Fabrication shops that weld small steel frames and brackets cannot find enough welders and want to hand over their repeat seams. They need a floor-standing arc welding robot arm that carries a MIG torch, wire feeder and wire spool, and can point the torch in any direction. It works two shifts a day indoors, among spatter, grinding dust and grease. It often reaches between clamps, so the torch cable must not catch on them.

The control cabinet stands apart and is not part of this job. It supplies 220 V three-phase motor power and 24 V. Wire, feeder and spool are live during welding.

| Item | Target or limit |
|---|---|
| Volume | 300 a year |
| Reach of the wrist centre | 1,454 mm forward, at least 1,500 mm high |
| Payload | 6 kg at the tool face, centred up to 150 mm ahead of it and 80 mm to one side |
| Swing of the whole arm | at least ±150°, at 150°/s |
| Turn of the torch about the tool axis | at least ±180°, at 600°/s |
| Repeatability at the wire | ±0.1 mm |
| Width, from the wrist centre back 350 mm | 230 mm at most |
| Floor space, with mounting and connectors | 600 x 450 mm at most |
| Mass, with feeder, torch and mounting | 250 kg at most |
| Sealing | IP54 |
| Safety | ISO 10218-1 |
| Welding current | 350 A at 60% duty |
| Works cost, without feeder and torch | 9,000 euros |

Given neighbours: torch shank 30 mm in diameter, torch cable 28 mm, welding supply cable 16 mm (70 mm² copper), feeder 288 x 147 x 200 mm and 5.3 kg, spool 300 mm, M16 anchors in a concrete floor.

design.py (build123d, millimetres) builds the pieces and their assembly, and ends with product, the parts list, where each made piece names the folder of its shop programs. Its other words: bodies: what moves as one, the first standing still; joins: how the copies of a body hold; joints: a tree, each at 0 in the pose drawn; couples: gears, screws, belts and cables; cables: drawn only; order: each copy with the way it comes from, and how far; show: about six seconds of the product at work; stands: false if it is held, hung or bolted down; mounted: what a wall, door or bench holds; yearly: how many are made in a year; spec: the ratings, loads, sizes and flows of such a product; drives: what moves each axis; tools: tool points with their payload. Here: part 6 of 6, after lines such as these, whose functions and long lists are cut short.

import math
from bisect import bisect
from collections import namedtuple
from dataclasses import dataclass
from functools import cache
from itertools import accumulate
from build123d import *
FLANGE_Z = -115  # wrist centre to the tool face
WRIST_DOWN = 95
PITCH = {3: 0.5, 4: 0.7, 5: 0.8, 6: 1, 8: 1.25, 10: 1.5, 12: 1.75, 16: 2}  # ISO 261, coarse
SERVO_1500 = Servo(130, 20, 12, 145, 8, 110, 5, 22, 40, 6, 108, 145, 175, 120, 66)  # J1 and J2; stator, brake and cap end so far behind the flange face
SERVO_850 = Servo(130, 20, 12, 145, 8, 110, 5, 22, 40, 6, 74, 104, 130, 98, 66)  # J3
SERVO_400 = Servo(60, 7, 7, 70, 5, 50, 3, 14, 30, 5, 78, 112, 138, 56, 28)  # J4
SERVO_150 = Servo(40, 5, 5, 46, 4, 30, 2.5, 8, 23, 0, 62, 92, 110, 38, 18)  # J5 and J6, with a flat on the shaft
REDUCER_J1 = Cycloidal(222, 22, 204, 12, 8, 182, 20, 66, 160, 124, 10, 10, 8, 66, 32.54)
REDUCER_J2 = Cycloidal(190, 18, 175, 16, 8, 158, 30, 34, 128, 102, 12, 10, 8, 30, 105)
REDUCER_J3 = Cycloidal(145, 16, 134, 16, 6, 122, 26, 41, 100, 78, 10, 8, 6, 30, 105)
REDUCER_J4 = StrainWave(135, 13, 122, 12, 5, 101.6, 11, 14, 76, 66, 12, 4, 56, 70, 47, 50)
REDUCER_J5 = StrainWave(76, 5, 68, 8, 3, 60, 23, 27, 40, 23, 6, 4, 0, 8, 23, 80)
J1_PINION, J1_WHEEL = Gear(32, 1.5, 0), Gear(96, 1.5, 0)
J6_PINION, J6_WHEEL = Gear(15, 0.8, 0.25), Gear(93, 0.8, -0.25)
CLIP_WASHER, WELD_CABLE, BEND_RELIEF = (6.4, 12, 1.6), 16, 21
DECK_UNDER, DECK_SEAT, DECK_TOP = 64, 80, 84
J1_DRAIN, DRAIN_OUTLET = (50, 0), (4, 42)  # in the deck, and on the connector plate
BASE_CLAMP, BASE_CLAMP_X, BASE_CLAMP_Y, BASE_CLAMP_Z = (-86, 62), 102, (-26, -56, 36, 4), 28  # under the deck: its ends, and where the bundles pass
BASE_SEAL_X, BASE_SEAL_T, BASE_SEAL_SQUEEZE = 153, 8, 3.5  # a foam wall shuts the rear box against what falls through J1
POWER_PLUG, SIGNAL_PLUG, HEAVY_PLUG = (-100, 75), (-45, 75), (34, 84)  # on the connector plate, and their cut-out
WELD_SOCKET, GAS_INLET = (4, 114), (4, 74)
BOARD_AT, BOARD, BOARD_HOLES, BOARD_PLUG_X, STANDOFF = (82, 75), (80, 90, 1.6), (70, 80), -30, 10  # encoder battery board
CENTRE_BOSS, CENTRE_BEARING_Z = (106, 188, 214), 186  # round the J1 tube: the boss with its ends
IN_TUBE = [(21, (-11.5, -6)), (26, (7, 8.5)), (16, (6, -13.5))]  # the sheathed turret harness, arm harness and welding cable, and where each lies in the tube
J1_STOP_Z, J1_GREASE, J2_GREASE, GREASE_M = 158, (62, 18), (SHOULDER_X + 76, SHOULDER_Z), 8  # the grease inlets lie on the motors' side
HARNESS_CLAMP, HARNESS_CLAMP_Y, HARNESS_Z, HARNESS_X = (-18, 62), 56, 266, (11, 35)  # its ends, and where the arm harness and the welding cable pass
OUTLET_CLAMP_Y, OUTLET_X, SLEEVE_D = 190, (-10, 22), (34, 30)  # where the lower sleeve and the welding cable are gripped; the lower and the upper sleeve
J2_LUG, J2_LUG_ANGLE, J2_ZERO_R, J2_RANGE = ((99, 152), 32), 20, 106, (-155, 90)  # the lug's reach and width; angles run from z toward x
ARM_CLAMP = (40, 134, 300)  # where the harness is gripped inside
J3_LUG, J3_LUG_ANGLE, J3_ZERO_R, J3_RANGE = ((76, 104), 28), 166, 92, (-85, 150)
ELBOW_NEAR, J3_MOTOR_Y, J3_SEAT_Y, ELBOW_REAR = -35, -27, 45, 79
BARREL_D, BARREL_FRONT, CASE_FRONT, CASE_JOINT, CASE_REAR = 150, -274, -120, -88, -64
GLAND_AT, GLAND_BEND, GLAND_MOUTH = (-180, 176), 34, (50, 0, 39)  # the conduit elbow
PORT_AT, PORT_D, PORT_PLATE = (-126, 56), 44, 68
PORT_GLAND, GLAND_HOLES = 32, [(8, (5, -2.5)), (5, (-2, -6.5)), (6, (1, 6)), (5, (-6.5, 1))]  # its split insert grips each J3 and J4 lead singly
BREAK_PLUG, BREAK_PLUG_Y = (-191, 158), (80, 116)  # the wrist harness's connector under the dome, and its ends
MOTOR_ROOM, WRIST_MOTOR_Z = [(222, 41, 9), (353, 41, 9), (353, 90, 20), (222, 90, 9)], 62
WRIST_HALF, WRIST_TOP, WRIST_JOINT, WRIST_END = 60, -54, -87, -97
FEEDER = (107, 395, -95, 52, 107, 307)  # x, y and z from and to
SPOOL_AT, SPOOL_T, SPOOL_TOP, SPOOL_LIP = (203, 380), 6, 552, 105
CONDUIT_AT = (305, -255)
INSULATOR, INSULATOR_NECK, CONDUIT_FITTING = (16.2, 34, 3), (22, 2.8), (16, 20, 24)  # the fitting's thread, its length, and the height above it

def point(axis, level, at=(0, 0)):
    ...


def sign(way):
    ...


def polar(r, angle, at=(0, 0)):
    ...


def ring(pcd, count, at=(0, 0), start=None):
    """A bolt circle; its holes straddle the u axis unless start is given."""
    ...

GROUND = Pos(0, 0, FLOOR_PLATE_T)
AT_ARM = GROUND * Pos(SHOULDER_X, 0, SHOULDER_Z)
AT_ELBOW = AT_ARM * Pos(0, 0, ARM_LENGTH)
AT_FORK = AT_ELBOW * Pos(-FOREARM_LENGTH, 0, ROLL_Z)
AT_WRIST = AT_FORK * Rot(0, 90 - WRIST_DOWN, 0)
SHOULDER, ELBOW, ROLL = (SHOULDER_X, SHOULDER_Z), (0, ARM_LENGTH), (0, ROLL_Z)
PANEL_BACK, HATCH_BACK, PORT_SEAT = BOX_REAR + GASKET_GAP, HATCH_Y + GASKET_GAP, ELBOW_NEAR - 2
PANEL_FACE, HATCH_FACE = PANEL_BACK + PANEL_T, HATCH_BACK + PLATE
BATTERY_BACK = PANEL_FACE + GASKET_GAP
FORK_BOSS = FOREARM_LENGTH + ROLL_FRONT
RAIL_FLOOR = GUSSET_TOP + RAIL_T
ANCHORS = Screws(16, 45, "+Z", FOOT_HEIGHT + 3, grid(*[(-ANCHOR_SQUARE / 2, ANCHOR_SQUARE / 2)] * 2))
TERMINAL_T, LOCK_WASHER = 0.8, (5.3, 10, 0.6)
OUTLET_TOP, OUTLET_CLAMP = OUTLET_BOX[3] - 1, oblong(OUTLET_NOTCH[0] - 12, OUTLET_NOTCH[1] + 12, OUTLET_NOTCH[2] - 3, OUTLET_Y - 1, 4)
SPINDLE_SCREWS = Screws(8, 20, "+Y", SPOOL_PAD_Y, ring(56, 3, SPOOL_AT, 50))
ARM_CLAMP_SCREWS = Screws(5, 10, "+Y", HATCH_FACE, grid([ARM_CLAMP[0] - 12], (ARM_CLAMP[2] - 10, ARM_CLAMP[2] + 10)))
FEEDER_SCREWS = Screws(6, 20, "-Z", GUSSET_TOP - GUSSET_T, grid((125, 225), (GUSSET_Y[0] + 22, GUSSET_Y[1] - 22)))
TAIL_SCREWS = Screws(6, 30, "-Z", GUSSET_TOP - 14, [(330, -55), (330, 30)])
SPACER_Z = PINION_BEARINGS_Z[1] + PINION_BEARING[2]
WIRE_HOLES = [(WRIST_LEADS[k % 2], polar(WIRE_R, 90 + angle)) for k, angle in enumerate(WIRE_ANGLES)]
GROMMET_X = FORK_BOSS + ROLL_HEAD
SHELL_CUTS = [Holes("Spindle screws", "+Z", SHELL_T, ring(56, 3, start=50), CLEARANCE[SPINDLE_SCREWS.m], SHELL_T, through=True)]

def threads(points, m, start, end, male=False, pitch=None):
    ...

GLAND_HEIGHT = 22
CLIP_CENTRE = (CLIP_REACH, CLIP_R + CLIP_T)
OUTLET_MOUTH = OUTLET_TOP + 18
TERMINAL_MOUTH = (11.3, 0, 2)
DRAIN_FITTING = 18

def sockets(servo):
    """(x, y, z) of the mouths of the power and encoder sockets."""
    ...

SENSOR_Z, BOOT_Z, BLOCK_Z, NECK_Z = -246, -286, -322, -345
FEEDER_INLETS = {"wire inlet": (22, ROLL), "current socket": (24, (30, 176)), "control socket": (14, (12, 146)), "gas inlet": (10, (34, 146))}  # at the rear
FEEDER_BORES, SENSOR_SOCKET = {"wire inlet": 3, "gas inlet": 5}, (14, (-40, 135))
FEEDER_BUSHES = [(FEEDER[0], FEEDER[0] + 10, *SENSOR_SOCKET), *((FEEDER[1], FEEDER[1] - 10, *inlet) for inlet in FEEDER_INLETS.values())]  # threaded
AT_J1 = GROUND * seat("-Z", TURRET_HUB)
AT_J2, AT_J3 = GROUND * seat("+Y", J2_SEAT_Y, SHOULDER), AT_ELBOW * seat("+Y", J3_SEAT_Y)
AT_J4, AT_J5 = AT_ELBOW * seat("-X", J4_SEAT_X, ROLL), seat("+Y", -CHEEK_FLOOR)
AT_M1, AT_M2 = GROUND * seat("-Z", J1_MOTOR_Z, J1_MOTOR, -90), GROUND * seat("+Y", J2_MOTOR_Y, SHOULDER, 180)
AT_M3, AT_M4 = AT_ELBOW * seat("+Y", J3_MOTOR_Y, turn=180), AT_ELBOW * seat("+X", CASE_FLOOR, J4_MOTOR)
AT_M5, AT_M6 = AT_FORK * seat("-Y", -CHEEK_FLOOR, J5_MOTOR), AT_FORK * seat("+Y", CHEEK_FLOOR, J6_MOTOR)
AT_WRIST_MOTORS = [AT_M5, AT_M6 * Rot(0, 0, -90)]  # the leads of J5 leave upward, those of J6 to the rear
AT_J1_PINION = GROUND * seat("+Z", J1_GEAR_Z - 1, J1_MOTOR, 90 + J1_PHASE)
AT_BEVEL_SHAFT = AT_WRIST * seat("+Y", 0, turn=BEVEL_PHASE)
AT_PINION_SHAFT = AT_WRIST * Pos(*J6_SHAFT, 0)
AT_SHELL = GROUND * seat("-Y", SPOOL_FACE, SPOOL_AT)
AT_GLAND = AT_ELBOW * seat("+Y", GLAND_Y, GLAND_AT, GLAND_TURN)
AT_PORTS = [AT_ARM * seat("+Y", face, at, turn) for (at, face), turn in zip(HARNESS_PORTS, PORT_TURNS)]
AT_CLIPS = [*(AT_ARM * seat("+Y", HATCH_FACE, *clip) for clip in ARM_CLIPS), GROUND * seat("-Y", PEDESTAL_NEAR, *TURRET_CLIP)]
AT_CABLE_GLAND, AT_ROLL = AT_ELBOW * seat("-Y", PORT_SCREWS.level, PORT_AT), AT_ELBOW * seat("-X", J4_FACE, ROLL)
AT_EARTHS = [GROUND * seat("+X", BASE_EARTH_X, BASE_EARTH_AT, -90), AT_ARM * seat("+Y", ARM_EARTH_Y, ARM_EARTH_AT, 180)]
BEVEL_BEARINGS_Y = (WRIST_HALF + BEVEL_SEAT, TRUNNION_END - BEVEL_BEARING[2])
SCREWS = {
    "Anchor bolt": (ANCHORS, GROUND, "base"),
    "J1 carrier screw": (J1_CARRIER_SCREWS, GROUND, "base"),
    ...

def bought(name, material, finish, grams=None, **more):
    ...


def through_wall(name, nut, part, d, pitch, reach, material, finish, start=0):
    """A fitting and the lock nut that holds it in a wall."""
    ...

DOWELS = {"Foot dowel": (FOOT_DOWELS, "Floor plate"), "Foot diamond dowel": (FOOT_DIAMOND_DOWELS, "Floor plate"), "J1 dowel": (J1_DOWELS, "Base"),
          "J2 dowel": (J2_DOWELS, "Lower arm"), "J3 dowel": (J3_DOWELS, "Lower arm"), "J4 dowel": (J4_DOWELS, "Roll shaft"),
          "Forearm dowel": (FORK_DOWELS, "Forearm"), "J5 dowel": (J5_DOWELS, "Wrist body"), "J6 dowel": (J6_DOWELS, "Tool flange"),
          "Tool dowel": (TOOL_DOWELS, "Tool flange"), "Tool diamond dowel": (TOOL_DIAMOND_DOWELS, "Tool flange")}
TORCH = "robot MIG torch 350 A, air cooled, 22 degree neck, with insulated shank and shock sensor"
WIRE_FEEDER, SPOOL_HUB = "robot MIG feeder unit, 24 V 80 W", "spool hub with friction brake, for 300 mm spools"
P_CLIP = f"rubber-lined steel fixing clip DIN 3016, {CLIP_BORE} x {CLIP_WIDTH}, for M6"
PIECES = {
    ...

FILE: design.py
    **dict.fromkeys(["Grease plug", "J1 grease plug", "J2 grease plug", "J3 grease plug", "J4 grease plug", "J6 grease plug"],
                    bought("screw plug M8 with sealing collar", "steel", "zinc steel", threads=threads([(0, 0)], GREASE_M, 0, -8, True))),
    "Lifting eye": bought("eye bolt DIN 580 M10", "steel", "zinc steel", threads=threads([(0, 0)], 10, 0, -17, True)),
    "Cable clamp": bought(P_CLIP, "steel", "zinc steel", 13.1), "Cable clamp liner": bought(P_CLIP, "rubber", "black rubber", 2.8), "Clamp washer": {"bought": "ISO7089 M6"},
    "Base clamp": bought("cable clamp block with strain relief, for 21, 26, 16 and 8 mm", "PA6", "black plastic"),
    "Arm clamp": bought("cable clamp block with strain relief and brass inserts, for 26 mm", "PA6", "black plastic",
                        threads=[{"male": False, "d": 5, "pitch": PITCH[5], "from": [x, HATCH_BACK, z], "to": [x, HATCH_BACK - 10, z]} for x, z in ARM_CLAMP_SCREWS.points]),
    "Harness clamp": bought("cable clamp block with strain relief, for 26 and 16 mm", "PA6", "black plastic"),
    "Outlet clamp": bought("cable entry plate with strain relief, for a 34 mm sleeve and a 16 mm cable", "PA6", "black plastic"),
    **{name: bought("split conduit elbow, 90 degrees, with square flange and seal", "PA6", finish)
       for name, finish in (("Port elbow", "#6b6b6e plastic"), ("Conduit gland", "black plastic"))},

    "Wrist connector": bought("rectangular connector with foot, 24 poles, keyed and latched, 250 V 5 A", "PBT-GF30", "black plastic", 45),
    "Conduit insulator": bought("insulating shoulder washer for M16, nylon", "PA6", "white plastic"),
    "Insulating bush": bought("insulating spacer 6.6 x 18 x 14", "PA6", "black plastic"),
    "Standoff": bought("hexagon standoff M3 x 10, male and female", "brass", "nickel",
                       threads=threads([(0, 0)], 3, 0, -4, True) + threads([(0, 0)], 3, STANDOFF, STANDOFF - 7)),
    "Heavy connector": bought("heavy-duty connector size 16, bulkhead housing with keyed modular insert, 500 V, pins of 40 A and 16 A", "aluminium", "grey paint", 260),
    **through_wall("welding current socket 50-70, 400 A, insulated", "lock nut M24 x 1.5", "Welding socket", 24, 1.5, 14, "brass", "black plastic"),
    **through_wall("bulkhead push-in fitting for 8 mm hose", "lock nut M14 x 1", "Gas inlet", 14, 1, 16, "brass", "nickel"),
    **through_wall("bulkhead push-in fitting for 8 mm hose, with blanking plug", "lock nut M14 x 1", "J1 grease outlet", 14, 1, 16, "brass", "nickel"),
    **through_wall("wire conduit fitting M16", "lock nut M16 x 1.5", "Conduit fitting", CONDUIT_FITTING[0], 1.5, CONDUIT_FITTING[1], "brass", "nickel"),
    **through_wall("multi-cable gland M32 with split insert for 8, 6, 5 and 5 mm", "lock nut M32 x 1.5", "Motor cable gland", PORT_GLAND, 1.5, 10, "PA6", "black plastic"),
    "Spool spindle": bought(SPOOL_HUB, "steel", "blackened steel", 550, threads=threads(SHELL_CUTS[0].points, SPINDLE_SCREWS.m, 0, 13)),
    "Spool hub": bought(SPOOL_HUB, "PA6", "black plastic", 300),
    "Feeder foot": bought(WIRE_FEEDER, "PA6-GF30", "#3a3536 plastic", 600,
                          threads=threads(FEEDER_SCREWS.points + TAIL_SCREWS.points, FEEDER_SCREWS.m, RAIL_FLOOR, RAIL_FLOOR + 16)),
    "Feeder case": bought(WIRE_FEEDER, "steel", "#c23a32 paint", 1800,
                          threads=[{"male": False, "d": d, "pitch": 1, "from": [start, *at], "to": [end, *at]} for start, end, d, at in FEEDER_BUSHES]),
    "Feeder lid": bought(WIRE_FEEDER, "steel", "#c23a32 paint", 600), "Feeder drive": bought(WIRE_FEEDER, "aluminium", "brass", 2300),
    **{f"Feeder {part}": bought(WIRE_FEEDER, "PA6", "black plastic") for part in ("front hinge", "rear hinge", "latch")},
    **{f"Feeder {part}": bought(f"screw-in {part} M{d} x 1, with its plug", "brass", finish, threads=threads([(0, 0)], d, 0, -10, True, 1))
       for part, d, finish in [("sensor socket", SENSOR_SOCKET[0], "brass"), *((part, d, "black plastic") for part, (d, _) in FEEDER_INLETS.items())]},
    # The insulating jacket of the shank, which keeps the welding current off the robot, is drawn as part of it
    "Torch shank": bought(TORCH, "brass", "brass", 300), "Shock sensor": bought(TORCH, "steel", "chrome", 280),
    "Sensor boot": bought(TORCH, "rubber", "black rubber", 12), "Neck clamp": bought(TORCH, "brass", "brass", 220),
    "Torch neck": bought(TORCH, "copper", "black rubber", 130), "Contact tip": bought(TORCH, "brass", "brass", 90), "Gas nozzle": bought(TORCH, "copper", "nickel", 50),
}


def copies(*names):
    """Copies by name: a name without its number stands for all its copies, or for a whole set of screws."""
    found = []
    for name in names:
        found += [name] if name.rpartition("-")[2].isdigit() else [f"{name}-{k + 1}"
                for k in range(len(SCREWS[name][0].points) if name in SCREWS else COUNTS.get(name, 1))]
    return found


COUNTS = {"Cheek gasket": 2, "Anchor washer": 4, "Heavy connector": 2, "Standoff": 4, "Lifting eye": 2, "Grease plug": 4,
          "J2 stop plate": 2, "J3 stop plate": 2, "Insulating bush": 2, "Sealing cap": 2,
          "Wrist motor plate": 2, "Bevel bearing outer ring": 2, "Bevel bearing inner ring": 2, "Pinion bearing outer ring": 2, "Pinion bearing inner ring": 2,
          "Generator bearing outer ring": 2, "Generator bearing inner ring": 2, "Drain plug": 4, "Conduit insulator": 2, "Port elbow": 2, "J2 stop pad": 2, "J3 stop pad": 2,
          "J4 grease plug": 2, "J6 grease plug": 2, "Eccentric set screw": 2, **{name: len(pins.points) for name, (pins, _) in DOWELS.items()}}
MOTORS = {"J1": ("Large motor", 1), "J2": ("Large motor", 2), "J3": ("J3 motor", 1), "J4": ("J4 motor", 1), "J5": ("Wrist motor", 1), "J6": ("Wrist motor", 2)}
FEEDER_PARTS = [name for name, piece in PIECES.items() if piece.get("bought") == WIRE_FEEDER]
FEEDER_SOCKETS = [f"Feeder {part}" for part in FEEDER_INLETS]
TORCH_PARTS = [name for name, piece in PIECES.items() if piece.get("bought") == TORCH]


def motor_parts(joint, parts=("stator", "brake", "encoder")):
    return [f"{MOTORS[joint][0]} {part}-{MOTORS[joint][1]}" for part in parts]


def rotor(joint):
    return motor_parts(joint, ["rotor"])[0]


def clip_parts(*numbers):
    return [f"{part}-{k}" for k in numbers for part in ("Cable clamp", "Cable clamp liner", "Clamp washer")]


BODIES = {
    "base": ["Base", "J1 reducer carrier"],
    "turret": ["Turret", "J1 reducer case", "J1 O-ring", "Centre bearing outer ring", "Tube seal", "Tube bush", "J1 stop pin", "Buffer", "J2 stop pad", "Lifting eye",
               "J1 grease plug", "J2 grease plug", "Harness clamp", "Outlet clamp", "Outlet cover", *motor_parts("J1"), *motor_parts("J2"), "J2 reducer case", "J2 O-ring",
               "Input seal-1", "Spool bracket", "Spool shell", "Spool spindle", "Conduit insulator", "Conduit fitting", "Conduit fitting nut", "J2 stop plate",
               *clip_parts(3)],
    "lower arm": ["Lower arm", "J2 reducer carrier", "J3 reducer carrier", "J2 dowel", "J3 dowel", "Grease plug", "Port elbow", "Arm hatch", "Hatch gasket",
                  *clip_parts(1, 2), "Arm clamp", "Earth washer-2", "Earth terminal-2"],
    "elbow": ["Elbow housing", "J3 reducer case", "J3 O-ring", "Input seal-2", "J3 stop pad", "J3 grease plug", *motor_parts("J3"), *motor_parts("J4"), "Cable plate",
              "Cable plate gasket", "Motor cable gland", "Motor cable gland nut", "Wrist connector", "Side dome", "Dome gasket", "Conduit gland",
              "J4 reducer housing", "J4 input housing", "Generator bearing outer ring", "Tail bearing outer ring", "Roll bearing outer ring", "Roll seal", "J4 motor plate",
              "J4 belt", "Belt cover", "Belt cover gasket", "J4 guard tube", "Near gusset", "Far gusset", "Feeder rail", "Insulating bush", *FEEDER_PARTS,
              "Feeder sensor socket", *FEEDER_SOCKETS, "J3 stop plate", "Tail seal", "Generator seal", "J4 grease plug"],
    "forearm": ["Forearm", "Forearm dowel", "Roll shaft", "Roll shaft end ring", "J4 dowel", "Guard O-ring", "Wrist lead grommet", "J4 reducer output",
                "Tail bearing inner ring", "Roll bearing inner ring", "Near cheek cover", "Far cheek cover", "Cheek gasket", "Roll seal land",
                "Preload shim", "J4 seal carrier", "Nose seal",
                "Wrist motor plate", *motor_parts("J5"), *motor_parts("J6"), "J5 belt", "J6 belt", "J5 reducer housing", "Fork bearing outer ring", "Bearing retainer"],
    "wrist": ["Wrist body", "J5 reducer output", "J5 dowel", "Fork bearing inner ring", "Sealing cap", "Trunnion", "Bevel bearing outer ring", "Pinion bearing outer ring",
              "Eccentric sleeve", "Eccentric set screw", "J6 grease plug", "Gear seal", "Flange bearing outer ring", "Wrist cap", "Flange seal",
              "Bevel seal", "Sleeve stop screw", "Sleeve stop nut"],
    "flange": ["Tool flange", "J6 hollow gear", "J6 dowel", "J6 liner", "Flange bearing inner ring", "Tool dowel", "Tool diamond dowel", "Torch holder", *TORCH_PARTS],
    "J1 input": ["J1 reducer input sleeve", "J1 centre gear", "Centre bearing inner ring"],
    "J1 rotor": [rotor("J1"), "J1 pinion", "J1 pinion set screw"],
    "J2 rotor": [rotor("J2"), "J2 reducer input gear"],
    "J3 rotor": [rotor("J3"), "J3 reducer input gear"],
    "J4 input": ["J4 reducer wave generator", "Generator bearing inner ring", "Generator spacer", "J4 reducer pulley"],
    "J4 rotor": [rotor("J4"), "J4 motor pulley", "J4 pulley set screw"],
    "J5 input": ["J5 reducer wave generator", "J5 reducer pulley", "Pulley set screw-2"],
    "J5 rotor": [rotor("J5"), "J5 motor pulley", "Pulley set screw-1"],
    "J6 pinion": ["J6 pinion shaft", "Bevel wheel", "Cross pin-2", "Bevel shim-2", "Pinion bearing inner ring", "Inner spacer"],
    "J6 input": ["Bevel shaft", "Bevel pinion", "Cross pin-1", "Bevel bearing inner ring", "J6 input pulley", "J6 pulley key", "J6 pulley set screw", "Bevel shim-1"],
    "J6 rotor": [rotor("J6"), "J6 motor pulley", "Pulley set screw-3"],
    "spool": ["Spool hub"],
}


def place(frame, *at):
    return [round(c, 4) for c in (frame * Pos(*at)).position]


def heading(frame, way):
    ahead = Vector(way) if isinstance(way, tuple) else point(way, sign(way))
    return [round(c, 6) for c in ((frame * Pos(ahead)).position - frame.position).normalized()]


def hinge(name, on, moves, frame, way="+Z", limits=None, **more):
    return {"name": name, "type": "hinge", "on": on, "moves": moves, "at": place(frame, 0, 0, 0), "axis": heading(frame, way),
            **({"range": list(limits)} if limits else {}), **more}


def follow(follower, drive, between, **how):
    return {"follows": follower, "drive": drive, "between": copies(*between), **how}


def put(*names, way="+Z", travel=150, frame=GROUND):
    return {"put": [c for name in names for c in ([name] if name[0] == "@" else copies(name))], "from": heading(frame, way), "travel": travel}


def slide(*names, path, frame=GROUND):
    """Several straight moves, from its place outward."""
    return {"put": [c for name in names for c in ([name] if name[0] == "@" else copies(name))],
            "path": [[round(c * length, 3) for c in heading(frame, way)] for way, length in path]}


def screw_in(name):
    screws, frame, _ = SCREWS[name]
    return put(name, way=screws.way, travel=screws.length + 2, frame=frame)


def first(*names):
    return {"put": copies(*names)}


def group(name, *steps):
    return {"group": name, "steps": list(steps)}


def whole_motor(joint):
    return [*motor_parts(joint), rotor(joint)]


def rings(prefix, number=1):
    return [f"{prefix} bearing {side} ring-{number}" for side in ("outer", "inner")]


def reducer(joint, *parts):
    return [f"{joint} reducer {part}" for part in parts]


def o_ring_on(name):
    return {"put": copies(f"{name} O-ring"), "in_place": "opened"}


def with_o_ring(joint, *more):
    return [first(*reducer(joint, "case", "carrier", *more)), o_ring_on(joint)]


def geared_motor(joint):
    return group(f"{joint} drive", first(*whole_motor(joint)), put(*reducer(joint, "input gear"), way="+Y", travel=50), screw_in(f"{joint} draw screw"))


def earth_point(name, number):
    return [*(put(f"Earth {part}-{number}", frame=AT_EARTHS[number - 1], travel=80) for part in ("washer", "terminal")), screw_in(f"{name} earth screw")]


def stops_on(joint):
    return [*(put(f"{joint} stop pad-{k}", f"{joint} stop plate-{k}", way="+Y", travel=80) for k in (1, 2)), screw_in(f"{joint} stop screw")]


def clip_on(number):
    (*clip, washer), at = clip_parts(number), AT_CLIPS[number - 1]
    return [put(*clip, frame=at, travel=30), put(washer, frame=at, travel=30)]


def wrist_drive(joint, number, frame, screw):
    return group(f"{joint} drive", first(f"Wrist motor plate-{number}"), put(*whole_motor(joint), way="-Z", travel=40, frame=frame), screw_in(f"{joint} motor screw"),
                 put(f"{joint} motor pulley", travel=30, frame=frame), put(f"Pulley set screw-{screw}", way="+X", travel=10, frame=frame))


def belt_on(joint):  # with the motor slid in, the belt is looped round its pulley, pushed sideways onto the driven one and tensioned in the plate's slots
    return {"put": copies(f"{joint} belt"), "in_place": "wound"}


ORDER = [
    first("Base"),
    put("J1 dowel", travel=120), put("Drain plug", "J1 grease fitting", way="-Z", travel=80),
    group("J1 reducer", *with_o_ring("J1", "input sleeve"), put("J1 centre gear", travel=30), screw_in("J1 gear screw"), put(*rings("Centre"), travel=20)),
    group("turret", first("Turret"), put("Tube bush", way="-Z", travel=80), put("Tube seal", way="-Z", travel=70), put("J1 stop pin", way="-Z", travel=45),
          put("Buffer", way="-Z", travel=45), put("@J1 reducer", way="-Z"), screw_in("J1 case screw")),
    put("@turret"), screw_in("J1 carrier screw"),
    group("guard tube", first("J1 guard tube"), o_ring_on("Tube")), put("@guard tube", way="-Z", travel=230), put("J1 liner", way="-Z", travel=230),
    screw_in("J1 tube screw"), put("Base clamp", way="-Z", travel=80), screw_in("Base clamp screw"), put("Bottom cover", way="-Z", travel=30),
    screw_in("Bottom cover screw"), put("Lifting eye", travel=40), *clip_on(3), screw_in("Turret clamp screw"),
    group("J1 drive", first(*whole_motor("J1")), put("J1 pinion", way="-Z", travel=50), put("J1 pinion set screw", way="+X", travel=12, frame=AT_J1_PINION)),
    put("@J1 drive", travel=420), screw_in("J1 motor screw"), put("J1 grease plug", "Harness clamp", travel=400),
    put("Harness clamp screw", travel=400), slide("Outlet clamp", path=[("+Z", 2), ("+Y", 80)]), screw_in("Outlet clamp screw"),
    put("Input seal-1", way="+Y", travel=70), *stops_on("J2"), put("J2 grease plug", way="-Y", travel=20),
    group("J2 reducer", *with_o_ring("J2")), put("@J2 reducer", way="+Y"), screw_in("J2 case screw"),
    geared_motor("J2"), put("@J2 drive", way="-Y", travel=200), screw_in("J2 motor screw"),
    group("lower arm", first("Lower arm"), put("J2 dowel", "J3 dowel", way="-Y", travel=30)), put("@lower arm", way="+Y"), screw_in("J2 carrier screw"),
    group("J3 reducer", *with_o_ring("J3")), geared_motor("J3"),
    group("roll shaft", first("Roll shaft"), put("J4 dowel", "Guard O-ring", way="+X", travel=25), slide("Wrist lead grommet", path=[("+X", 10), ("+Z", 40)]),
          put(*rings("Roll"), way="+X", travel=130)),
    group("end ring", first("Roll shaft end ring"), put("Preload shim", way="-X", travel=20)),
    group("J4 input", first("J4 input housing"), put(*rings("Generator", 1), way="-X", travel=30), put("Generator spacer", way="+X", travel=20),
          put(*rings("Generator", 2), way="+X", travel=20), put("Generator seal", way="-X", travel=20), put("J4 reducer wave generator", way="-X", travel=40)),
    group("elbow", first("Elbow housing"), put("Input seal-2", way="+Y", travel=80), *stops_on("J3"), put("J3 grease plug", way="+X", travel=40),
          put("@J3 reducer", way="+Y"), screw_in("J3 case screw"), put("@J3 drive", way="-Y"), screw_in("J3 motor screw"),
          put("@roll shaft", way="-X", travel=150), put("Roll seal", way="-X", travel=30), put(*rings("Tail"), way="+X", travel=100),
          *(put(name, way="+X", travel=100) for name in ("@end ring", "Tail seal", "J4 reducer output", "J4 seal carrier")), screw_in("Roll shaft screw"),
          *(put(name, way="+X", travel=100) for name in ("Nose seal", "J4 reducer housing", "@J4 input")), screw_in("J4 case screw"), put("J4 grease plug", travel=30),
          put("J4 motor plate", way="+X", travel=40), screw_in("J4 plate screw"), put(*whole_motor("J4"), way="-X", travel=200), screw_in("J4 motor screw"),
          put("J4 reducer pulley", "J4 motor pulley", way="+X", travel=40), screw_in("J4 pulley screw"), put("J4 pulley set screw", way="-Y", travel=12), belt_on("J4"),
          put("Belt cover gasket", way="+X", travel=40), put("Belt cover", way="+X", travel=40), screw_in("Belt cover screw"), put("J4 guard tube", way="+X", travel=120),
          screw_in("Guard tube screw")),
    put("@elbow", way="-Y", travel=200), screw_in("J3 carrier screw"), put("Grease plug", way="+Y", travel=50),
    group("fork", first("Forearm"), put("Roll seal land", "Forearm dowel", way="+X", travel=30)), put("@fork", way="-X", travel=60), screw_in("Forearm screw"),
    group("pinion shaft", first("J6 pinion shaft"), put(*rings("Pinion", 2), frame=AT_WRIST, travel=70), put("Inner spacer", "Eccentric sleeve", frame=AT_WRIST, travel=70),
          put(*rings("Pinion", 1), frame=AT_WRIST, travel=40), put("Bevel shim-2", frame=AT_WRIST, travel=30),
          put("Bevel wheel", frame=AT_WRIST, travel=30), put("Cross pin-2", way="+X", frame=AT_WRIST, travel=20)),
    group("flange", first("Tool flange"), put("J6 dowel", frame=AT_WRIST, travel=20)),
    group("output", first("J6 hollow gear"), put(*rings("Flange"), way="-Z", frame=AT_WRIST, travel=30), put("J6 liner", way="-Z", frame=AT_WRIST, travel=40),
          put("@flange", way="-Z", frame=AT_WRIST, travel=35), screw_in("Flange screw")),
    group("wrist", first("Wrist body"), put("Gear seal", way="-Z", frame=AT_WRIST, travel=50), put("J5 dowel", way="-Y", travel=30),
          put("J6 grease plug", way="+X", frame=AT_WRIST, travel=20)),
    put("@wrist", way="-X"),
    put(*reducer("J5", "housing", "output", "wave generator"), way="-Y", travel=70), screw_in("J5 case screw"), put("J5 output screw", way="+Y", travel=170),
    put("@pinion shaft", way="-Z", frame=AT_WRIST, travel=100), put("@output", way="-Z", frame=AT_WRIST, travel=60), put("Eccentric set screw", way="+Y", travel=40),
    put("Wrist cap", way="-Z", frame=AT_WRIST, travel=50), screw_in("Wrist cap screw"), put("Flange seal", way="-Z", frame=AT_WRIST, travel=40),
    group("sleeve stop", first("Sleeve stop screw"), put("Sleeve stop nut", frame=AT_WRIST, travel=45)), put("@sleeve stop", way="-Z", frame=AT_WRIST, travel=45),
    slide("Sealing cap-1", path=[("+Y", 12), ("-X", 120)]), slide("Sealing cap-2", path=[("-Y", 12), ("-X", 120)]),
    group("bevel shaft", first("Bevel shaft"), put("Bevel pinion", way="-Y", travel=20), put("Cross pin-1", way="+X", frame=AT_BEVEL_SHAFT, travel=20),
          put("Bevel shim-1", way="+Y", travel=45)),
    group("trunnion", first("Trunnion"), put("Bevel seal", way="-Y", travel=25), put(*rings("Bevel", 1), way="-Y", travel=20), put(*rings("Bevel", 2), way="+Y", travel=20),
          put("@bevel shaft", way="-Y", travel=60)),
    put("@trunnion", way="+Y", travel=70), screw_in("Trunnion screw"), put(*rings("Fork"), way="+Y", travel=40), put("Bearing retainer", way="+Y", travel=40),
    screw_in("Retainer screw"),
    put("J6 pulley key", way="+Y", travel=20), put("J6 input pulley", way="+Y", travel=30), put("J6 pulley set screw", way="+X", frame=AT_BEVEL_SHAFT, travel=45),
    put("J5 reducer pulley", way="-Y", travel=30), put("Pulley set screw-2", way="+X", travel=10),
    wrist_drive("J5", 1, AT_M5, 1), put("@J5 drive", way="-Y"), screw_in("J5 plate screw"), belt_on("J5"),
    wrist_drive("J6", 2, AT_M6, 3), put("@J6 drive", way="+Y"), screw_in("J6 plate screw"), belt_on("J6"),
    put("Cheek gasket-1", way="-Y", travel=30), put("Cheek gasket-2", way="+Y", travel=30),
    put("Near cheek cover", way="-Y", travel=30), screw_in("Near cover screw"), put("Far cheek cover", way="+Y", travel=30), screw_in("Far cover screw"),
    group("cable plate", first("Cable plate"), put("Motor cable gland", way="-Y", travel=20), put("Motor cable gland nut", way="+Y", travel=20)),
    put("Cable plate gasket", way="-Y"), put("@cable plate", way="-Y"), screw_in("Cable plate screw"),
    put("Wrist connector", way="+Y", travel=50), screw_in("Wrist connector screw"),
    put("Dome gasket", way="+Y", travel=40), put("Side dome", way="+Y", travel=40), screw_in("Dome screw"),
    put("Conduit gland", way="+Y", travel=40), put("Conduit gland screw", way="+Y", travel=70),
    *earth_point("Arm", 2), put("Port elbow", "Hatch gasket", way="+Y", travel=40), put("Lower port screw", "Upper port screw", way="+Y", travel=70),
    group("hatch", first("Arm hatch"), put("Arm clamp", way="-Y", travel=20), screw_in("Arm clamp screw")), put("@hatch", way="+Y", travel=80),
    put("Outlet cover", way="+Y", travel=30), screw_in("Hatch screw"), screw_in("Outlet screw"), *clip_on(1), *clip_on(2), screw_in("Clamp screw"),
    group("connector plate", first("Connector plate"), put("Heavy connector", "Welding socket", "Gas inlet", "J1 grease outlet", way="+X", travel=40),
          screw_in("Connector screw"), put("Welding socket nut", "Gas inlet nut", "J1 grease outlet nut", way="-X", travel=40)),
    slide("Base cable seal", path=[("+X", 65), ("+Z", 30), ("+X", 100)]), *earth_point("Base", 1), put("Connector plate gasket", way="+X", travel=30),
    put("@connector plate", way="+X", travel=60), screw_in("Connector plate screw"),  # it is wired while it stands off on the service loops
    group("battery", first("Battery cover"), put("Standoff", way="-X", travel=20), put("Battery board", way="-X", travel=30), screw_in("Board screw")),
    put("Battery cover gasket", way="+X", travel=40), put("@battery", way="+X", travel=60), screw_in("Battery cover screw"),
    put("Tool dowel", "Tool diamond dowel", way="-Z", frame=AT_WRIST, travel=20), put("Torch holder", way="-Z", frame=AT_WRIST, travel=30), screw_in("Holder screw"),
    put(*TORCH_PARTS, way="-Z", frame=AT_WRIST, travel=80), screw_in("Pinch screw"),
    put("Near gusset", "Far gusset", way="+X", travel=60), screw_in("Gusset screw"), put("Feeder rail", travel=60), put(*FEEDER_PARTS, travel=220),
    screw_in("Feeder screw"), put("Insulating bush", way="-Z", travel=30), screw_in("Feeder tail screw"),
    put("Feeder sensor socket", way="-X", travel=30), put(*FEEDER_SOCKETS, way="+X", travel=30),
    group("floor plate", first("Floor plate"), put("Foot dowel", "Foot diamond dowel", travel=30)),
    # On site the plate is anchored first, and the robot is lowered onto it. Its weight lies ahead of the two eyes and above them, so it never hangs by them alone:
    # the hook takes three legs, one to each eye and a round sling choked on the roll barrel, and the spool holder goes on afterwards.
    put("@floor plate", way="-Z", travel=40),
    *(slide(f"Anchor {part}-{k + 1}", path=[("+Z", 65), ("+Y" if y > 0 else "-Y", 250)]) for k, (x, y) in enumerate(ANCHORS.points) for part in ("washer", "bolt")),
    group("spool holder", first("Spool bracket"), put("Conduit insulator-1", travel=20), put("Conduit insulator-2", way="-Z", travel=20),
          put("Conduit fitting", travel=30), put("Conduit fitting nut", way="-Z", travel=20),
          slide("Spool shell", path=[("-Y", 2), ("-Z", 20), ("-Y", 150)]), put("Spool spindle", "Spool hub", way="-Y"), screw_in("Spindle screw")),
    put("@spool holder", way="-Y", travel=60), screw_in("Spool bracket screw"),
]

# Motor flanges, carrier faces, the J4 input housing and the wrist cap are bedded in liquid gasket, which is no piece here
JOINS = [[*copies(a, b), how] for a, b, how in [
    ("Roll seal land", "Forearm", "press"),
    *((pin, piece, "press") for name, (_, piece) in DOWELS.items() for pin in copies(name)), *((plug, "Base", "press") for plug in copies("Drain plug")),
    ("J1 stop pin", "Turret", "press"), ("Buffer", "J1 stop pin", "press"), ("Tube bush", "Turret", "press"), ("Wrist lead grommet", "Roll shaft", "press"),
    ("Base cable seal", "Base", "press"), *((f"{joint} stop pad-{k}", f"{joint} stop plate-{k}", "glue") for joint in ("J2", "J3") for k in (1, 2)),
    ("Centre bearing inner ring", "J1 centre gear", "press"), *((race, "J4 input housing", "press") for race in copies("Generator bearing outer ring")),
    ("Tail bearing outer ring", "Elbow housing", "press"), ("Bevel pinion", "Bevel shaft", "press"), ("Bevel wheel", "J6 pinion shaft", "press"),
    ("Tube seal", "Turret", "press"), ("Input seal-1", "Turret", "press"), ("Input seal-2", "Elbow housing", "press"), ("Roll seal", "Elbow housing", "press"),
    ("Roll bearing outer ring", "Elbow housing", "press"), ("Roll bearing inner ring", "Roll shaft", "press"),
    ("Tail seal", "Elbow housing", "press"), ("Nose seal", "J4 seal carrier", "press"), ("Generator seal", "J4 input housing", "press"),
    ("Gear seal", "Wrist body", "press"), ("Flange seal", "Wrist cap", "press"), ("Bevel seal", "Trunnion", "press"),
    ("Sealing cap-1", "Wrist body", "press"), ("Sealing cap-2", "Wrist body", "press"), ("Fork bearing inner ring", "Trunnion", "press"),
    ("Cross pin-1", "Bevel shaft", "press"), ("Cross pin-2", "J6 pinion shaft", "press"), ("Bevel bearing outer ring-1", "Trunnion", "press"),
    ("Bevel bearing outer ring-2", "Trunnion", "press"),
    *((race, "Eccentric sleeve", "press") for race in copies("Pinion bearing outer ring"))]]


def via(body, frame, *points):
    """Points of a cable's way: (x, y, z), or (x, y, z, direction) where that is fixed."""
    return [(body, Vector(place(frame, *p[:3])), Vector(heading(frame, p[3])) if p[3:] else None) for p in points]


def bend(axis, level, circle, start, end):
    """Points round a circle that lies square to an axis, from one angle to another."""
    (*centre, r), steps, ahead = circle, math.ceil(abs(end - start) / 60), math.copysign(90, end - start)
    angles = [start + (end - start) * k / steps for k in range(steps + 1)]
    return [(*point(axis, level, polar(r, a, centre)), tuple(point(axis, 0, polar(1, a + ahead)))) for a in angles]


def smooth(route):
    """Gives each point the direction of the arc through its neighbours."""
    steps = [b[1] - a[1] for a, b in zip(route, route[1:])]
    return [(body, at, way or (a * (b.length / a.length) + b * (a.length / b.length)).normalized())
            for (body, at, way), a, b in zip(route, steps[:1] + steps, steps + steps[-1:])]


def back(route):
    return [(body, at, -way) for body, at, way in smooth(route)[::-1]]


def beside(route, u, v, side=(0, 0, 1)):
    """The way of one cable of a bundle, so far from the bundle's middle; u starts along side and follows the bends."""
    route, strand = smooth(route), []
    before = route[0][2]
    side = before.cross(Vector(side)).cross(before).normalized()
    for body, at, way in route:
        side, before = side - (before + way) * (side.dot(way) / (1 + before.dot(way))), way
        strand.append((body, at + side * u + way.cross(side) * v, way))
    return strand


def cable(name, d, route, finish="black rubber"):
    return {"name": name, "d": d, "finish": finish, "through": [[body, [round(c, 1) for c in at], [round(c, 3) for c in way]] for body, at, way in smooth(route)]}


def from_plug(plug, pin):
    return via("base", GROUND, (PANEL_FACE - 22, plug[0], plug[1] - 30 + 10 * pin, "-X"))


def into_motor(joint, socket):
    body, frame, servo = {"J1": ("turret", AT_M1, SERVO_1500), "J2": ("turret", AT_M2, SERVO_1500), "J3": ("elbow", AT_M3, SERVO_850),
                          "J4": ("elbow", AT_M4, SERVO_400), "J5": ("forearm", AT_WRIST_MOTORS[0], SERVO_150), "J6": ("forearm", AT_WRIST_MOTORS[1], SERVO_150)}[joint]
    return via(body, frame, (*sockets(servo)[socket], "+Y" if servo.frame > 50 else "-Y"))


def in_base_clamp(bundle):
    """Through the foam wall and the clamp."""
    return via("base", GROUND, *((x, BASE_CLAMP_Y[bundle], BASE_CLAMP_Z, "-X") for x in (BASE_SEAL_X + BASE_SEAL_T, BASE_CLAMP_X)))


def in_clip(body, number, *along):
    return via(body, AT_CLIPS[number - 1], *((CLIP_CENTRE[0], y, CLIP_CENTRE[1], "+Y" if along[0] < along[-1] else "-Y") for y in along))


def into_feeder(name):
    return via("elbow", AT_ELBOW, (FEEDER[1] + 14, *FEEDER_INLETS[name][1], "-X"))


def up_the_tube(bundle, angle, z):
    """From the end of its loop, which lies in that direction and at that height."""
    at, rise = IN_TUBE[bundle][1], 3 * WELD_CABLE
    return (via("base", GROUND, (*polar(rise, angle, at), z, (*polar(-1, angle), 0)), (*at, z + rise, "+Z"))
            + via("turret", GROUND, (*at, CENTRE_BOSS[2] - 3, "+Z")))


def out_of_turret(bundle):
    return via("turret", GROUND, *((OUTLET_X[bundle], OUTLET_CLAMP_Y, z, "+Z") for z in (OUTLET_TOP, OUTLET_MOUTH)))


def into_elbow(body, frame):
    """From the mouth of a conduit elbow to its foot."""
    return via(body, frame, (*GLAND_MOUTH, "-X"), (GLAND_BEND, *GLAND_MOUTH[1:], "-X"), (0, 0, GLAND_MOUTH[2] - GLAND_BEND, "-Z"))


# The ways of the bundles: gripped in base, turret and lower arm, twisting in the J1 tube, looped past J2 and J3, and coiled round the roll shaft.
# Each loop bows past its axis, so that it is longer than the way between its grips in any pose.
# From the base clamp each bundle lies loose round the axis of J1, and nothing grips it again below the turret's clamps:
# over 0.8 to 1 m its whole swing twists it by 210 degrees a metre at most. All are torsion cables, rated for 360 degrees a metre.
# In the rear box each has a service loop, on which the connector plate comes out by 100.
TURRET_WAY = (via("base", GROUND, *bend("X", 200, (13, 65, 37), 90, -90)) + in_base_clamp(0)
              + via("base", GROUND, (48, -56, 22), *bend("Z", 20, (0, 0, 104), -105, -228), (-8, 76, 20)) + up_the_tube(0, 75, 20)
              + via("turret", GROUND, (-20, -15, 280)) + in_clip("turret", 3, 25, -10))
LOWER_PORT, UPPER_PORT, DOME_PORT = into_elbow("lower arm", AT_PORTS[0]), back(into_elbow("lower arm", AT_PORTS[1])), into_elbow("elbow", AT_GLAND)
LOWER_LOOP = out_of_turret(0)[1:] + via("turret", GROUND, (-40, 180, 366), (-118, 168, 402)) + via("lower arm", AT_ARM, (-28, 176, 4)) + LOWER_PORT[:1]
UPPER_LOOP = UPPER_PORT[-1:] + via("lower arm", AT_ARM, (49, 216, 584))
DOME_LOOP = via("elbow", AT_ELBOW, (25, 243, 53), (-56, 240, 97)) + DOME_PORT[:1]
HARNESS_LAY = (4, 0, -3)  # how the arm harness is turned where it starts
ARM_SERVICE_LOOP = via("base", GROUND, *bend("X", 226, (-12, 62, 34), 90, -90), (190, BASE_CLAMP_Y[1], BASE_CLAMP_Z, "-X"))
INTO_ARM = (ARM_SERVICE_LOOP + in_base_clamp(1) + via("base", GROUND, (60, -82, 24), *bend("Z", 22, (0, 0, 128), -95, -265), (40, 96, 22)) + up_the_tube(1, 55, 22)
            + via("turret", GROUND, (HARNESS_X[0], HARNESS_CLAMP_Y, HARNESS_Z, "+Y"), (-6, 142, 236)) + out_of_turret(0)[:1] + LOWER_LOOP + LOWER_PORT[1:]
            + via("lower arm", AT_ARM, (37, 122, 192, "+Z")))
ARM_WAY = INTO_ARM + via("lower arm", AT_ARM, (*ARM_CLAMP, "+Z"), (33, 126, 406, "+Z")) + UPPER_PORT[:-1] + UPPER_LOOP
DOME_WAY = ARM_WAY + DOME_LOOP + DOME_PORT[1:] + via("elbow", AT_GLAND, (0, 0, -12, "-Z"))
NECK_WAY = via("elbow", AT_ELBOW, (PORT_AT[0], ELBOW_NEAR + 4, PORT_AT[1], "+Y"), (-150, 4, 74), (-190, 17, 114), (-212, 48, 140), (-220, 92, 156), (-210, 128, 168))
J3_WAY = via("elbow", AT_ELBOW, (-116, -104, 26), (-108, -118, -20), (-90, -122, -78), (-52, -126, -114))
J4_WAY = via("elbow", AT_ELBOW, (-134, -100, 82), (-146, -118, 112), (-168, -126, 130))
COIL = [(-213 + 1.75 * k, *polar(46, 45 - 45 * k, ROLL)) for k in range(18)]  # from the grommet back to the connector
ROLL_WAY = via("forearm", AT_ELBOW, *COIL[:9]) + via("elbow", AT_ELBOW, *COIL[9:])
FEEDER_LOOP = via("elbow", AT_ELBOW, (112, 204, 14), (160, 130, 16), (215, 74, 0), (318, 60, -28), (414, 60, -16), (507, 55, 14), (539, 45, 82), (516, 32, 132),
                  (452, 23, 147))
LOWER_RELIEF = via("lower arm", AT_ARM, (72, 206, 148)) + in_clip("lower arm", 1, 12, -12)  # stiff sleeves run through the clips and out into each loop
UPPER_RELIEF = in_clip("lower arm", 2, -12, 12) + via("lower arm", AT_ARM, (116, 182, 444))
HANGING_LOOP = via("elbow", AT_ELBOW, (330, 150, -328), (442, 135, -296), (518, 80, -180), (563, 60, -81))
CONDUIT_START = via("turret", GROUND, (*CONDUIT_AT, SPOOL_TOP + INSULATOR[2] + CONDUIT_FITTING[2], "+Z"), (307, -255, 729), (342, -255, 836))
CONDUIT_END = via("elbow", AT_ELBOW, (589, 0, 141), (510, 0, 180)) + into_feeder("wire inlet")
# The torch cable arches between the cheeks: it is 15 longer than the way through the straightened wrist.
TORCH_WAY = (via("elbow", AT_ELBOW, (CASE_REAR + 6, *ROLL, "-X")) + via("forearm", AT_FORK, (FORK_BOSS, 0, 0, "-X"), (296, 0, -2), (204, 0, 20), (102, 0, 52, "-X"), (28, 0, 20))
             + via("wrist", AT_WRIST, (0, 0, WRIST_TOP + 2, "-Z")) + via("flange", AT_WRIST, (0, 0, FLANGE_Z - 10, "-Z")))


def lead_name(joint, socket, kind="cable"):
    return f"{joint} {('motor and brake', 'encoder')[socket]} {kind}"


def motor_cable(joint, socket, d, pin, *ways):
    return cable(lead_name(joint, socket), d, from_plug((POWER_PLUG, SIGNAL_PLUG)[socket], pin) + sum(ways, []) + into_motor(joint, socket))


def elbow_cable(hole, in_bundle, outside, *tail):
    """To J3 or J4, through its hole in the gland."""
    (d, (u, v)), joint, socket = GLAND_HOLES[hole], ("J3", "J4")[hole // 2], hole % 2
    return motor_cable(joint, socket, d, 2 + hole // 2, beside(DOME_WAY, *in_bundle, HARNESS_LAY), back(beside(NECK_WAY, u, -v, (1, 0, 0))),
                       via("elbow", AT_CABLE_GLAND, (u, v, GLAND_HEIGHT, "+Z")), beside((J3_WAY, J4_WAY)[hole // 2], *outside), via("elbow", AT_ELBOW, *tail))


def wrist_cables(hole, in_bundle, in_coil, *tail):
    """To J5 or J6: a cable from the base to the wrist connector, and a lead from there through its hole in the grommet."""
    (d, at), joint, socket = WIRE_HOLES[hole], ("J5", "J6")[hole // 2], hole % 2
    u, v = ring(17, 4, BREAK_PLUG)[hole]
    plug, outlet = (via("elbow", AT_ELBOW, (u, y, v, "-Y")) for y in BREAK_PLUG_Y[::-1])
    return [cable(lead_name(joint, socket), d, from_plug((POWER_PLUG, SIGNAL_PLUG)[socket], 4 + hole // 2) + beside(DOME_WAY, *in_bundle, HARNESS_LAY) + plug),
            cable(lead_name(joint, socket, "lead"), d, outlet + back(beside(ROLL_WAY, *in_coil, (1, 0, 0)))
                  + via("forearm", AT_FORK, (GROMMET_X, *at, "-X"), (MOTOR_ROOM[1][0] + 5, *at, "-X"), *tail) + into_motor(joint, socket))]


# Electrics. The cabinet, with its six drives and the two-channel stop circuit, is left out; its fuses guard each rail.
# Its cables end at the two heavy connectors: 500 V, with 40 A pins for J1 and J2 and 16 A pins for the rest.
#   220 V three-phase PWM from one drive a motor, with protective earth, by the power connector and each "motor and brake" cable:
#     J1, J2: 7.5 A, 19 A peak for 3 s, 1.5 mm2.  J3: 4.5 A, 13 A peak, 1 mm2.  J4: 2.6 A, 8 A peak, 0.75 mm2.  J5, J6: 1.2 A, 3.6 A peak, 0.75 mm2.
#     The J5 and J6 cables end at the wrist connector under the dome, and their leads run on from there.
#   Protective earth, from the power connector: to turret, elbow and forearm through their motors' frames, to base and lower arm by a lead to a bare boss on each casting.
#   24 V, 3.5 A in all, from the cabinet's brake relays by a pair in the same cables: J1 to J3 0.8 A each, J4 0.35 A, J5 and J6 0.25 A. The brakes hold without it.
#   5 V, 0.15 A an encoder, and RS-485 from each drive, by the signal connector and each "encoder" cable.
#   3.6 V, under 1 mA, from the battery board by the battery lead to the signal connector, and on by a pair in each encoder cable.
#   24 V, 3.5 A, from the welding supply to the feeder's motor and gas valve, by the signal connector and the feeder control cable.
#   The shock sensor's closed contact lies in the stop circuit (24 V, 20 mA): sensor lead, feeder, feeder control cable, signal connector.
#   A stop button or that contact drops the cabinet's contactor, which cuts all six drives and the brake supply.
#   Welding current, 350 A at 60% duty: welding socket, 70 mm2 welding cable with 150 C insulation, feeder, torch cable, torch. It returns through the work's own lead.
#     Socket, feeder, torch, spool hub and conduit fitting are all insulated from the robot.
EARTH, SLEEVING = "#7aa82c plastic", "#6b6b6e plastic"
CABLES = [
    motor_cable("J1", 0, 9, 0, beside(TURRET_WAY, 4.6, -1), via("turret", GROUND, (-136, -58, 324))),
    motor_cable("J1", 1, 6, 0, beside(TURRET_WAY, 0, 5.8), via("turret", GROUND, (-134, -58, 342))),
    motor_cable("J2", 0, 9, 1, beside(TURRET_WAY, -4.6, -1), via("turret", GROUND, (-144, -50, 310), (-162, -112, 326))),
    motor_cable("J2", 1, 6, 1, beside(TURRET_WAY, 0, -7), via("turret", GROUND, (-136, -54, 304), (-148, -118, 328), (-162, -166, 346))),
    elbow_cable(0, (-7.5, -3.5), (0, 2.5), (-16, -117, -116)),
    elbow_cable(1, (-9.5, 3), (0, -4), (-16, -142, -110)),
    elbow_cable(2, (-0.5, -2), (0, 2.5), (-196, -126, 140)),
    elbow_cable(3, (-4, 2.5), (0, -3), (-218, -126, 138)),
    *wrist_cables(0, (2.5, 3.5), (3.3, 0), (338, 26, 54), (336, 44, 74), (316, 50, 86, "-X"), (274, 47, 86, "-X")),
    *wrist_cables(1, (8, 6), (0, 4.8), (336, 16, 56), (334, 33, 76), (316, 40, 86, "-X"), (284, 41, 86, "-X")),
    *wrist_cables(2, (8, 0), (-3.3, 0), (336, -22, 50, "-Y")),
    *wrist_cables(3, (4, 9.5), (0, -4.8), (339, -31, 60)),

    cable("Battery lead", 4, via("base", GROUND, (BATTERY_BACK - STANDOFF - 9, BOARD_AT[0] + BOARD_PLUG_X, BOARD_AT[1], "-X"),
                                 *bend("X", 250, (90, 104, 26), -90, 90), (248, -16, 124), (PANEL_FACE - 22, SIGNAL_PLUG[0], SIGNAL_PLUG[1] + 38, "+X"))),
    cable("Base earth lead", 3, from_plug(POWER_PLUG, 6.8) + via("base", GROUND, (246, -118, 92), (240, -128, 40), (226, -122, 26), (215, -113, 44))
          + via("base", AT_EARTHS[0] * Pos(0, 0, LOCK_WASHER[2]), (*TERMINAL_MOUTH, "-X")), EARTH),
    cable("Arm earth lead", 3, from_plug(POWER_PLUG, 6) + beside(INTO_ARM, 10, -5.5, HARNESS_LAY) + via("lower arm", AT_ARM, (24, 146, 228))
          + via("lower arm", AT_EARTHS[1] * Pos(0, 0, LOCK_WASHER[2]), (*TERMINAL_MOUTH, "-X")), EARTH),
    cable("Feeder control cable", 6, from_plug(SIGNAL_PLUG, 6) + beside(ARM_WAY, -2.5, -9, HARNESS_LAY) + beside(FEEDER_LOOP, 0, 4) + into_feeder("control socket")),
    cable("Gas hose", 8, via("base", GROUND, (PANEL_FACE - 16, *GAS_INLET, "-X"), *bend("X", 240, (38, 48, 26), 90, -90))
          + beside(ARM_WAY, 4.5, -7, HARNESS_LAY)[len(ARM_SERVICE_LOOP) - 2:] + beside(FEEDER_LOOP, 0, -3) + into_feeder("gas inlet")),
    cable("J1 grease hose", 8, via("base", GROUND, *((*J1_DRAIN, DECK_UNDER - z, "-Z") for z in (4, DRAIN_FITTING)), (74, 0, 22, "+X")) + back(in_base_clamp(3))
          + via("base", GROUND, (189, 30, 38, (0, 4, 1)), *bend("Z", DRAIN_OUTLET[1], (219, 50, 30), 180, 0), (249, 29, DRAIN_OUTLET[1], "-Y"),
                (PANEL_FACE - 16, *DRAIN_OUTLET, "+X"))),
    cable("Welding cable", WELD_CABLE, via("base", GROUND, (PANEL_FACE - 26, *WELD_SOCKET, "-X"), (215, 53, WELD_SOCKET[1], "+Y"), *bend("X", 215, (86, 66, 48), 90, -90))
          + in_base_clamp(2) + via("base", GROUND, (54, 78, 40, (-1, 7, 1)), *bend("Z", 43, (0, 0, 128), 90, 233), (-18, -105, 37)) + up_the_tube(2, -90, 28)
          + via("turret", GROUND, (HARNESS_X[1], HARNESS_CLAMP_Y, HARNESS_Z, "+Y"), (26, 140, 230, "+Y")) + out_of_turret(1)
          + via("turret", GROUND, (-4, 206, 381), (-103, 226, 410)) + via("lower arm", AT_ARM, (-12, 242, 25), (46, 228, 108))
          + LOWER_RELIEF + UPPER_RELIEF + via("lower arm", AT_ARM, (181, 162, 413), (244, 150, 317))
          + HANGING_LOOP + via("elbow", AT_ELBOW, (559, 50, 40), (505, 36, 144)) + into_feeder("current socket")),
    cable("Wire conduit", 16, CONDUIT_START + via("turret", GROUND, (420, -245, 860), (552, -190, 812), (650, -165, 700), (684, -140, 625), (714, -70, 578))
          + via("elbow", AT_ELBOW, (856, -5, -440), (815, 0, -380), (733, 0, -152), (653, 0, 55)) + CONDUIT_END),
    cable("Torch cable", 28, via("elbow", AT_ELBOW, (FEEDER[0] - 22, *ROLL, "-X")) + TORCH_WAY + via("flange", AT_WRIST, (0, 0, -170, "-Z"))),
    cable("Sensor lead", 5, via("elbow", AT_ELBOW, (FEEDER[0] - 24, *SENSOR_SOCKET[1], "-X"), (32, -38, 140), (12, -32, 162), (36, -24, 182), (64, -12, 158),
                                (56, 4, 118), (2, 18, 110), (-30, 22, 134), (-30, 22, 176))
          + beside(TORCH_WAY, 0, 17) + via("flange", AT_WRIST, (0, 25, -170), (0, 32, -210), (0, 32, -242), (0, 21, -264))),
    cable("Current strap round the shock sensor", 12, via("flange", AT_WRIST, (-22, 0, SENSOR_Z + 10, (-1, 0, -0.9)), (-20, 0, BLOCK_Z - 8, (1, 0, -0.9))),
          "#6b6b68 plastic"),
    cable("Lower sleeve", SLEEVE_D[0], LOWER_LOOP, SLEEVING),
    cable("Upper sleeve", SLEEVE_D[1], UPPER_LOOP + DOME_LOOP, SLEEVING),
    cable("Wrap of the J3 leads", 14, J3_WAY),
    cable("Wrap of the J4 leads", 12, J4_WAY),
    cable("Wrap of the feeder loop", 22, FEEDER_LOOP[:6]),
    cable("Wrap of the welding cable", 24, HANGING_LOOP),
    *(cable(f"Bend relief sleeve at the {end} clip", BEND_RELIEF, route) for end, route in (("lower", LOWER_RELIEF), ("upper", UPPER_RELIEF))),
    *(cable(f"Conduit sleeve at the {end}", 26, route) for end, route in (("spool", CONDUIT_START), ("feeder", CONDUIT_END))),
]

product = {
    "name": "Six-axis hollow-wrist arc welding robot",
    "yearly": 300,
    "pieces": PIECES,
    "bodies": {body: copies(*names, *(name for name, entry in SCREWS.items() if entry[2] == body)) for body, names in BODIES.items()},
    "joins": JOINS,
    "joints": [
        hinge("J1", "base", "turret", AT_J1, "-Z", limits=(-167, 167)),
        hinge("J2", "turret", "lower arm", AT_J2, limits=J2_RANGE),
        hinge("J3", "lower arm", "elbow", AT_J3, limits=J3_RANGE),
        hinge("J4", "elbow", "forearm", AT_J4, limits=(-190, 190)),
        hinge("J5", "forearm", "wrist", AT_FORK, "+Y", (WRIST_DOWN - 130, WRIST_DOWN + 105)),
        hinge("J6", "wrist", "flange", AT_WRIST * Pos(0, 0, WRIST_JOINT), limits=(-210, 210)),
        hinge("J1 input", "turret", "J1 input", AT_J1, "-Z"),
        hinge("J1 rotor", "turret", "J1 rotor", AT_M1, "-Z"),
        hinge("J2 rotor", "turret", "J2 rotor", AT_M2),
        hinge("J3 rotor", "elbow", "J3 rotor", AT_M3),
        hinge("J4 input", "elbow", "J4 input", AT_J4),
        hinge("J4 rotor", "elbow", "J4 rotor", AT_M4, "-Z"),
        hinge("J5 input", "forearm", "J5 input", AT_FORK * AT_J5),
        hinge("J5 rotor", "forearm", "J5 rotor", AT_M5, "-Z"),
        hinge("J6 pinion", "wrist", "J6 pinion", AT_PINION_SHAFT * Pos(0, 0, SPACER_Z)),
        hinge("J6 input", "wrist", "J6 input", AT_BEVEL_SHAFT * Pos(0, 0, BEVEL_BEARINGS_Y[0])),
        hinge("J6 rotor", "forearm", "J6 rotor", AT_M6),
        hinge("spool", "turret", "spool", AT_SHELL, holds_by=copies("Spool spindle", "Spool hub")),
    ],
    "couples": [
        follow("J1 input", "J1", reducer("J1", "input sleeve", "carrier"), ratio=-REDUCER_J1.ratio, unit=True),
        follow("J1 rotor", "J1 input", ["J1 pinion", "J1 centre gear"], ratio=-J1_WHEEL.teeth / J1_PINION.teeth),
        follow("J2 rotor", "J2", reducer("J2", "input gear", "carrier"), ratio=REDUCER_J2.ratio, unit=True),
        follow("J3 rotor", "J3", reducer("J3", "input gear", "carrier"), ratio=-REDUCER_J3.ratio, unit=True),
        follow("J4 input", "J4", reducer("J4", "wave generator", "output"), ratio=-REDUCER_J4.ratio, unit=True),
        follow("J4 rotor", "J4 input", ["J4 motor pulley", "J4 reducer pulley"], belt="J4 belt-1"),
        follow("J5 input", "J5", reducer("J5", "wave generator", "output"), ratio=-REDUCER_J5.ratio, unit=True),
        follow("J5 rotor", "J5 input", ["J5 motor pulley", "J5 reducer pulley"], belt="J5 belt-1"),
        follow("J6 pinion", "J6", ["J6 pinion shaft", "J6 hollow gear"], ratio=-J6_WHEEL.teeth / J6_PINION.teeth),
        follow("J6 input", "J6 pinion", ["Bevel pinion", "Bevel wheel"], ratio=1),
        # The J6 input turns in the wrist, so bending J5 alone also turns its pulley, and the controller makes up for it
        follow("J6 rotor", "J6 input", ["J6 motor pulley", "J6 input pulley"], belt="J6 belt-1"),
    ],
    # Rated and peak are the lesser of what the gearing bears and motor x ratio x efficiency.
    "drives": [{"joint": joint, "by": motor_parts(joint, ("stator", "rotor")), "rated": rated, "peak": peak, "speed": speed, "brake": True,
                **({"with": "J5"} if joint == "J6" else {})}
               for joint, rated, peak, speed in (("J1", 490, 1225, 169), ("J2", 600, 1500, 169), ("J3", 245, 612, 169), ("J4", 70, 210, 301), ("J5", 22, 43, 220),
                                                 ("J6", 14, 28, 743))],
    "tools": [{"on": "Tool flange-1", "at": place(AT_WRIST, 0, 0, FLANGE_Z), "payload_kg": 6}],
    "cables": CABLES,
    "order": ORDER,
    "show": [
        {"move": {"J1": -40, "J2": -30, "J3": 5, "J5": 35, "J6": -110}, "seconds": 1.3},
        {"move": {"J1": -15, "J2": -38, "J3": 8, "J4": 18, "J5": 30, "J6": -40}, "seconds": 1},
        {"move": {"J1": 10, "J2": -38, "J3": 8, "J4": -18, "J5": 30, "J6": 40}, "seconds": 1},
        {"move": {"J1": 35, "J2": -30, "J3": 5, "J4": 0, "J5": 35, "J6": 110}, "seconds": 1},
        {"move": {"J1": 20, "J2": 10, "J3": 15, "J4": 60, "J5": 95, "J6": 0}, "seconds": 1},
        {"move": {"J1": 0, "J2": 0, "J3": 0, "J4": 0, "J5": 0}, "seconds": 1},
    ],
    "stands": False,
    "mounted": copies("Floor plate"),
    "spec": {"grams": 206000, "ip": 54},  # 170 kg of arm, 21 kg of floor plate, and an estimated 15 kg of feeder, torch and spool holder
}
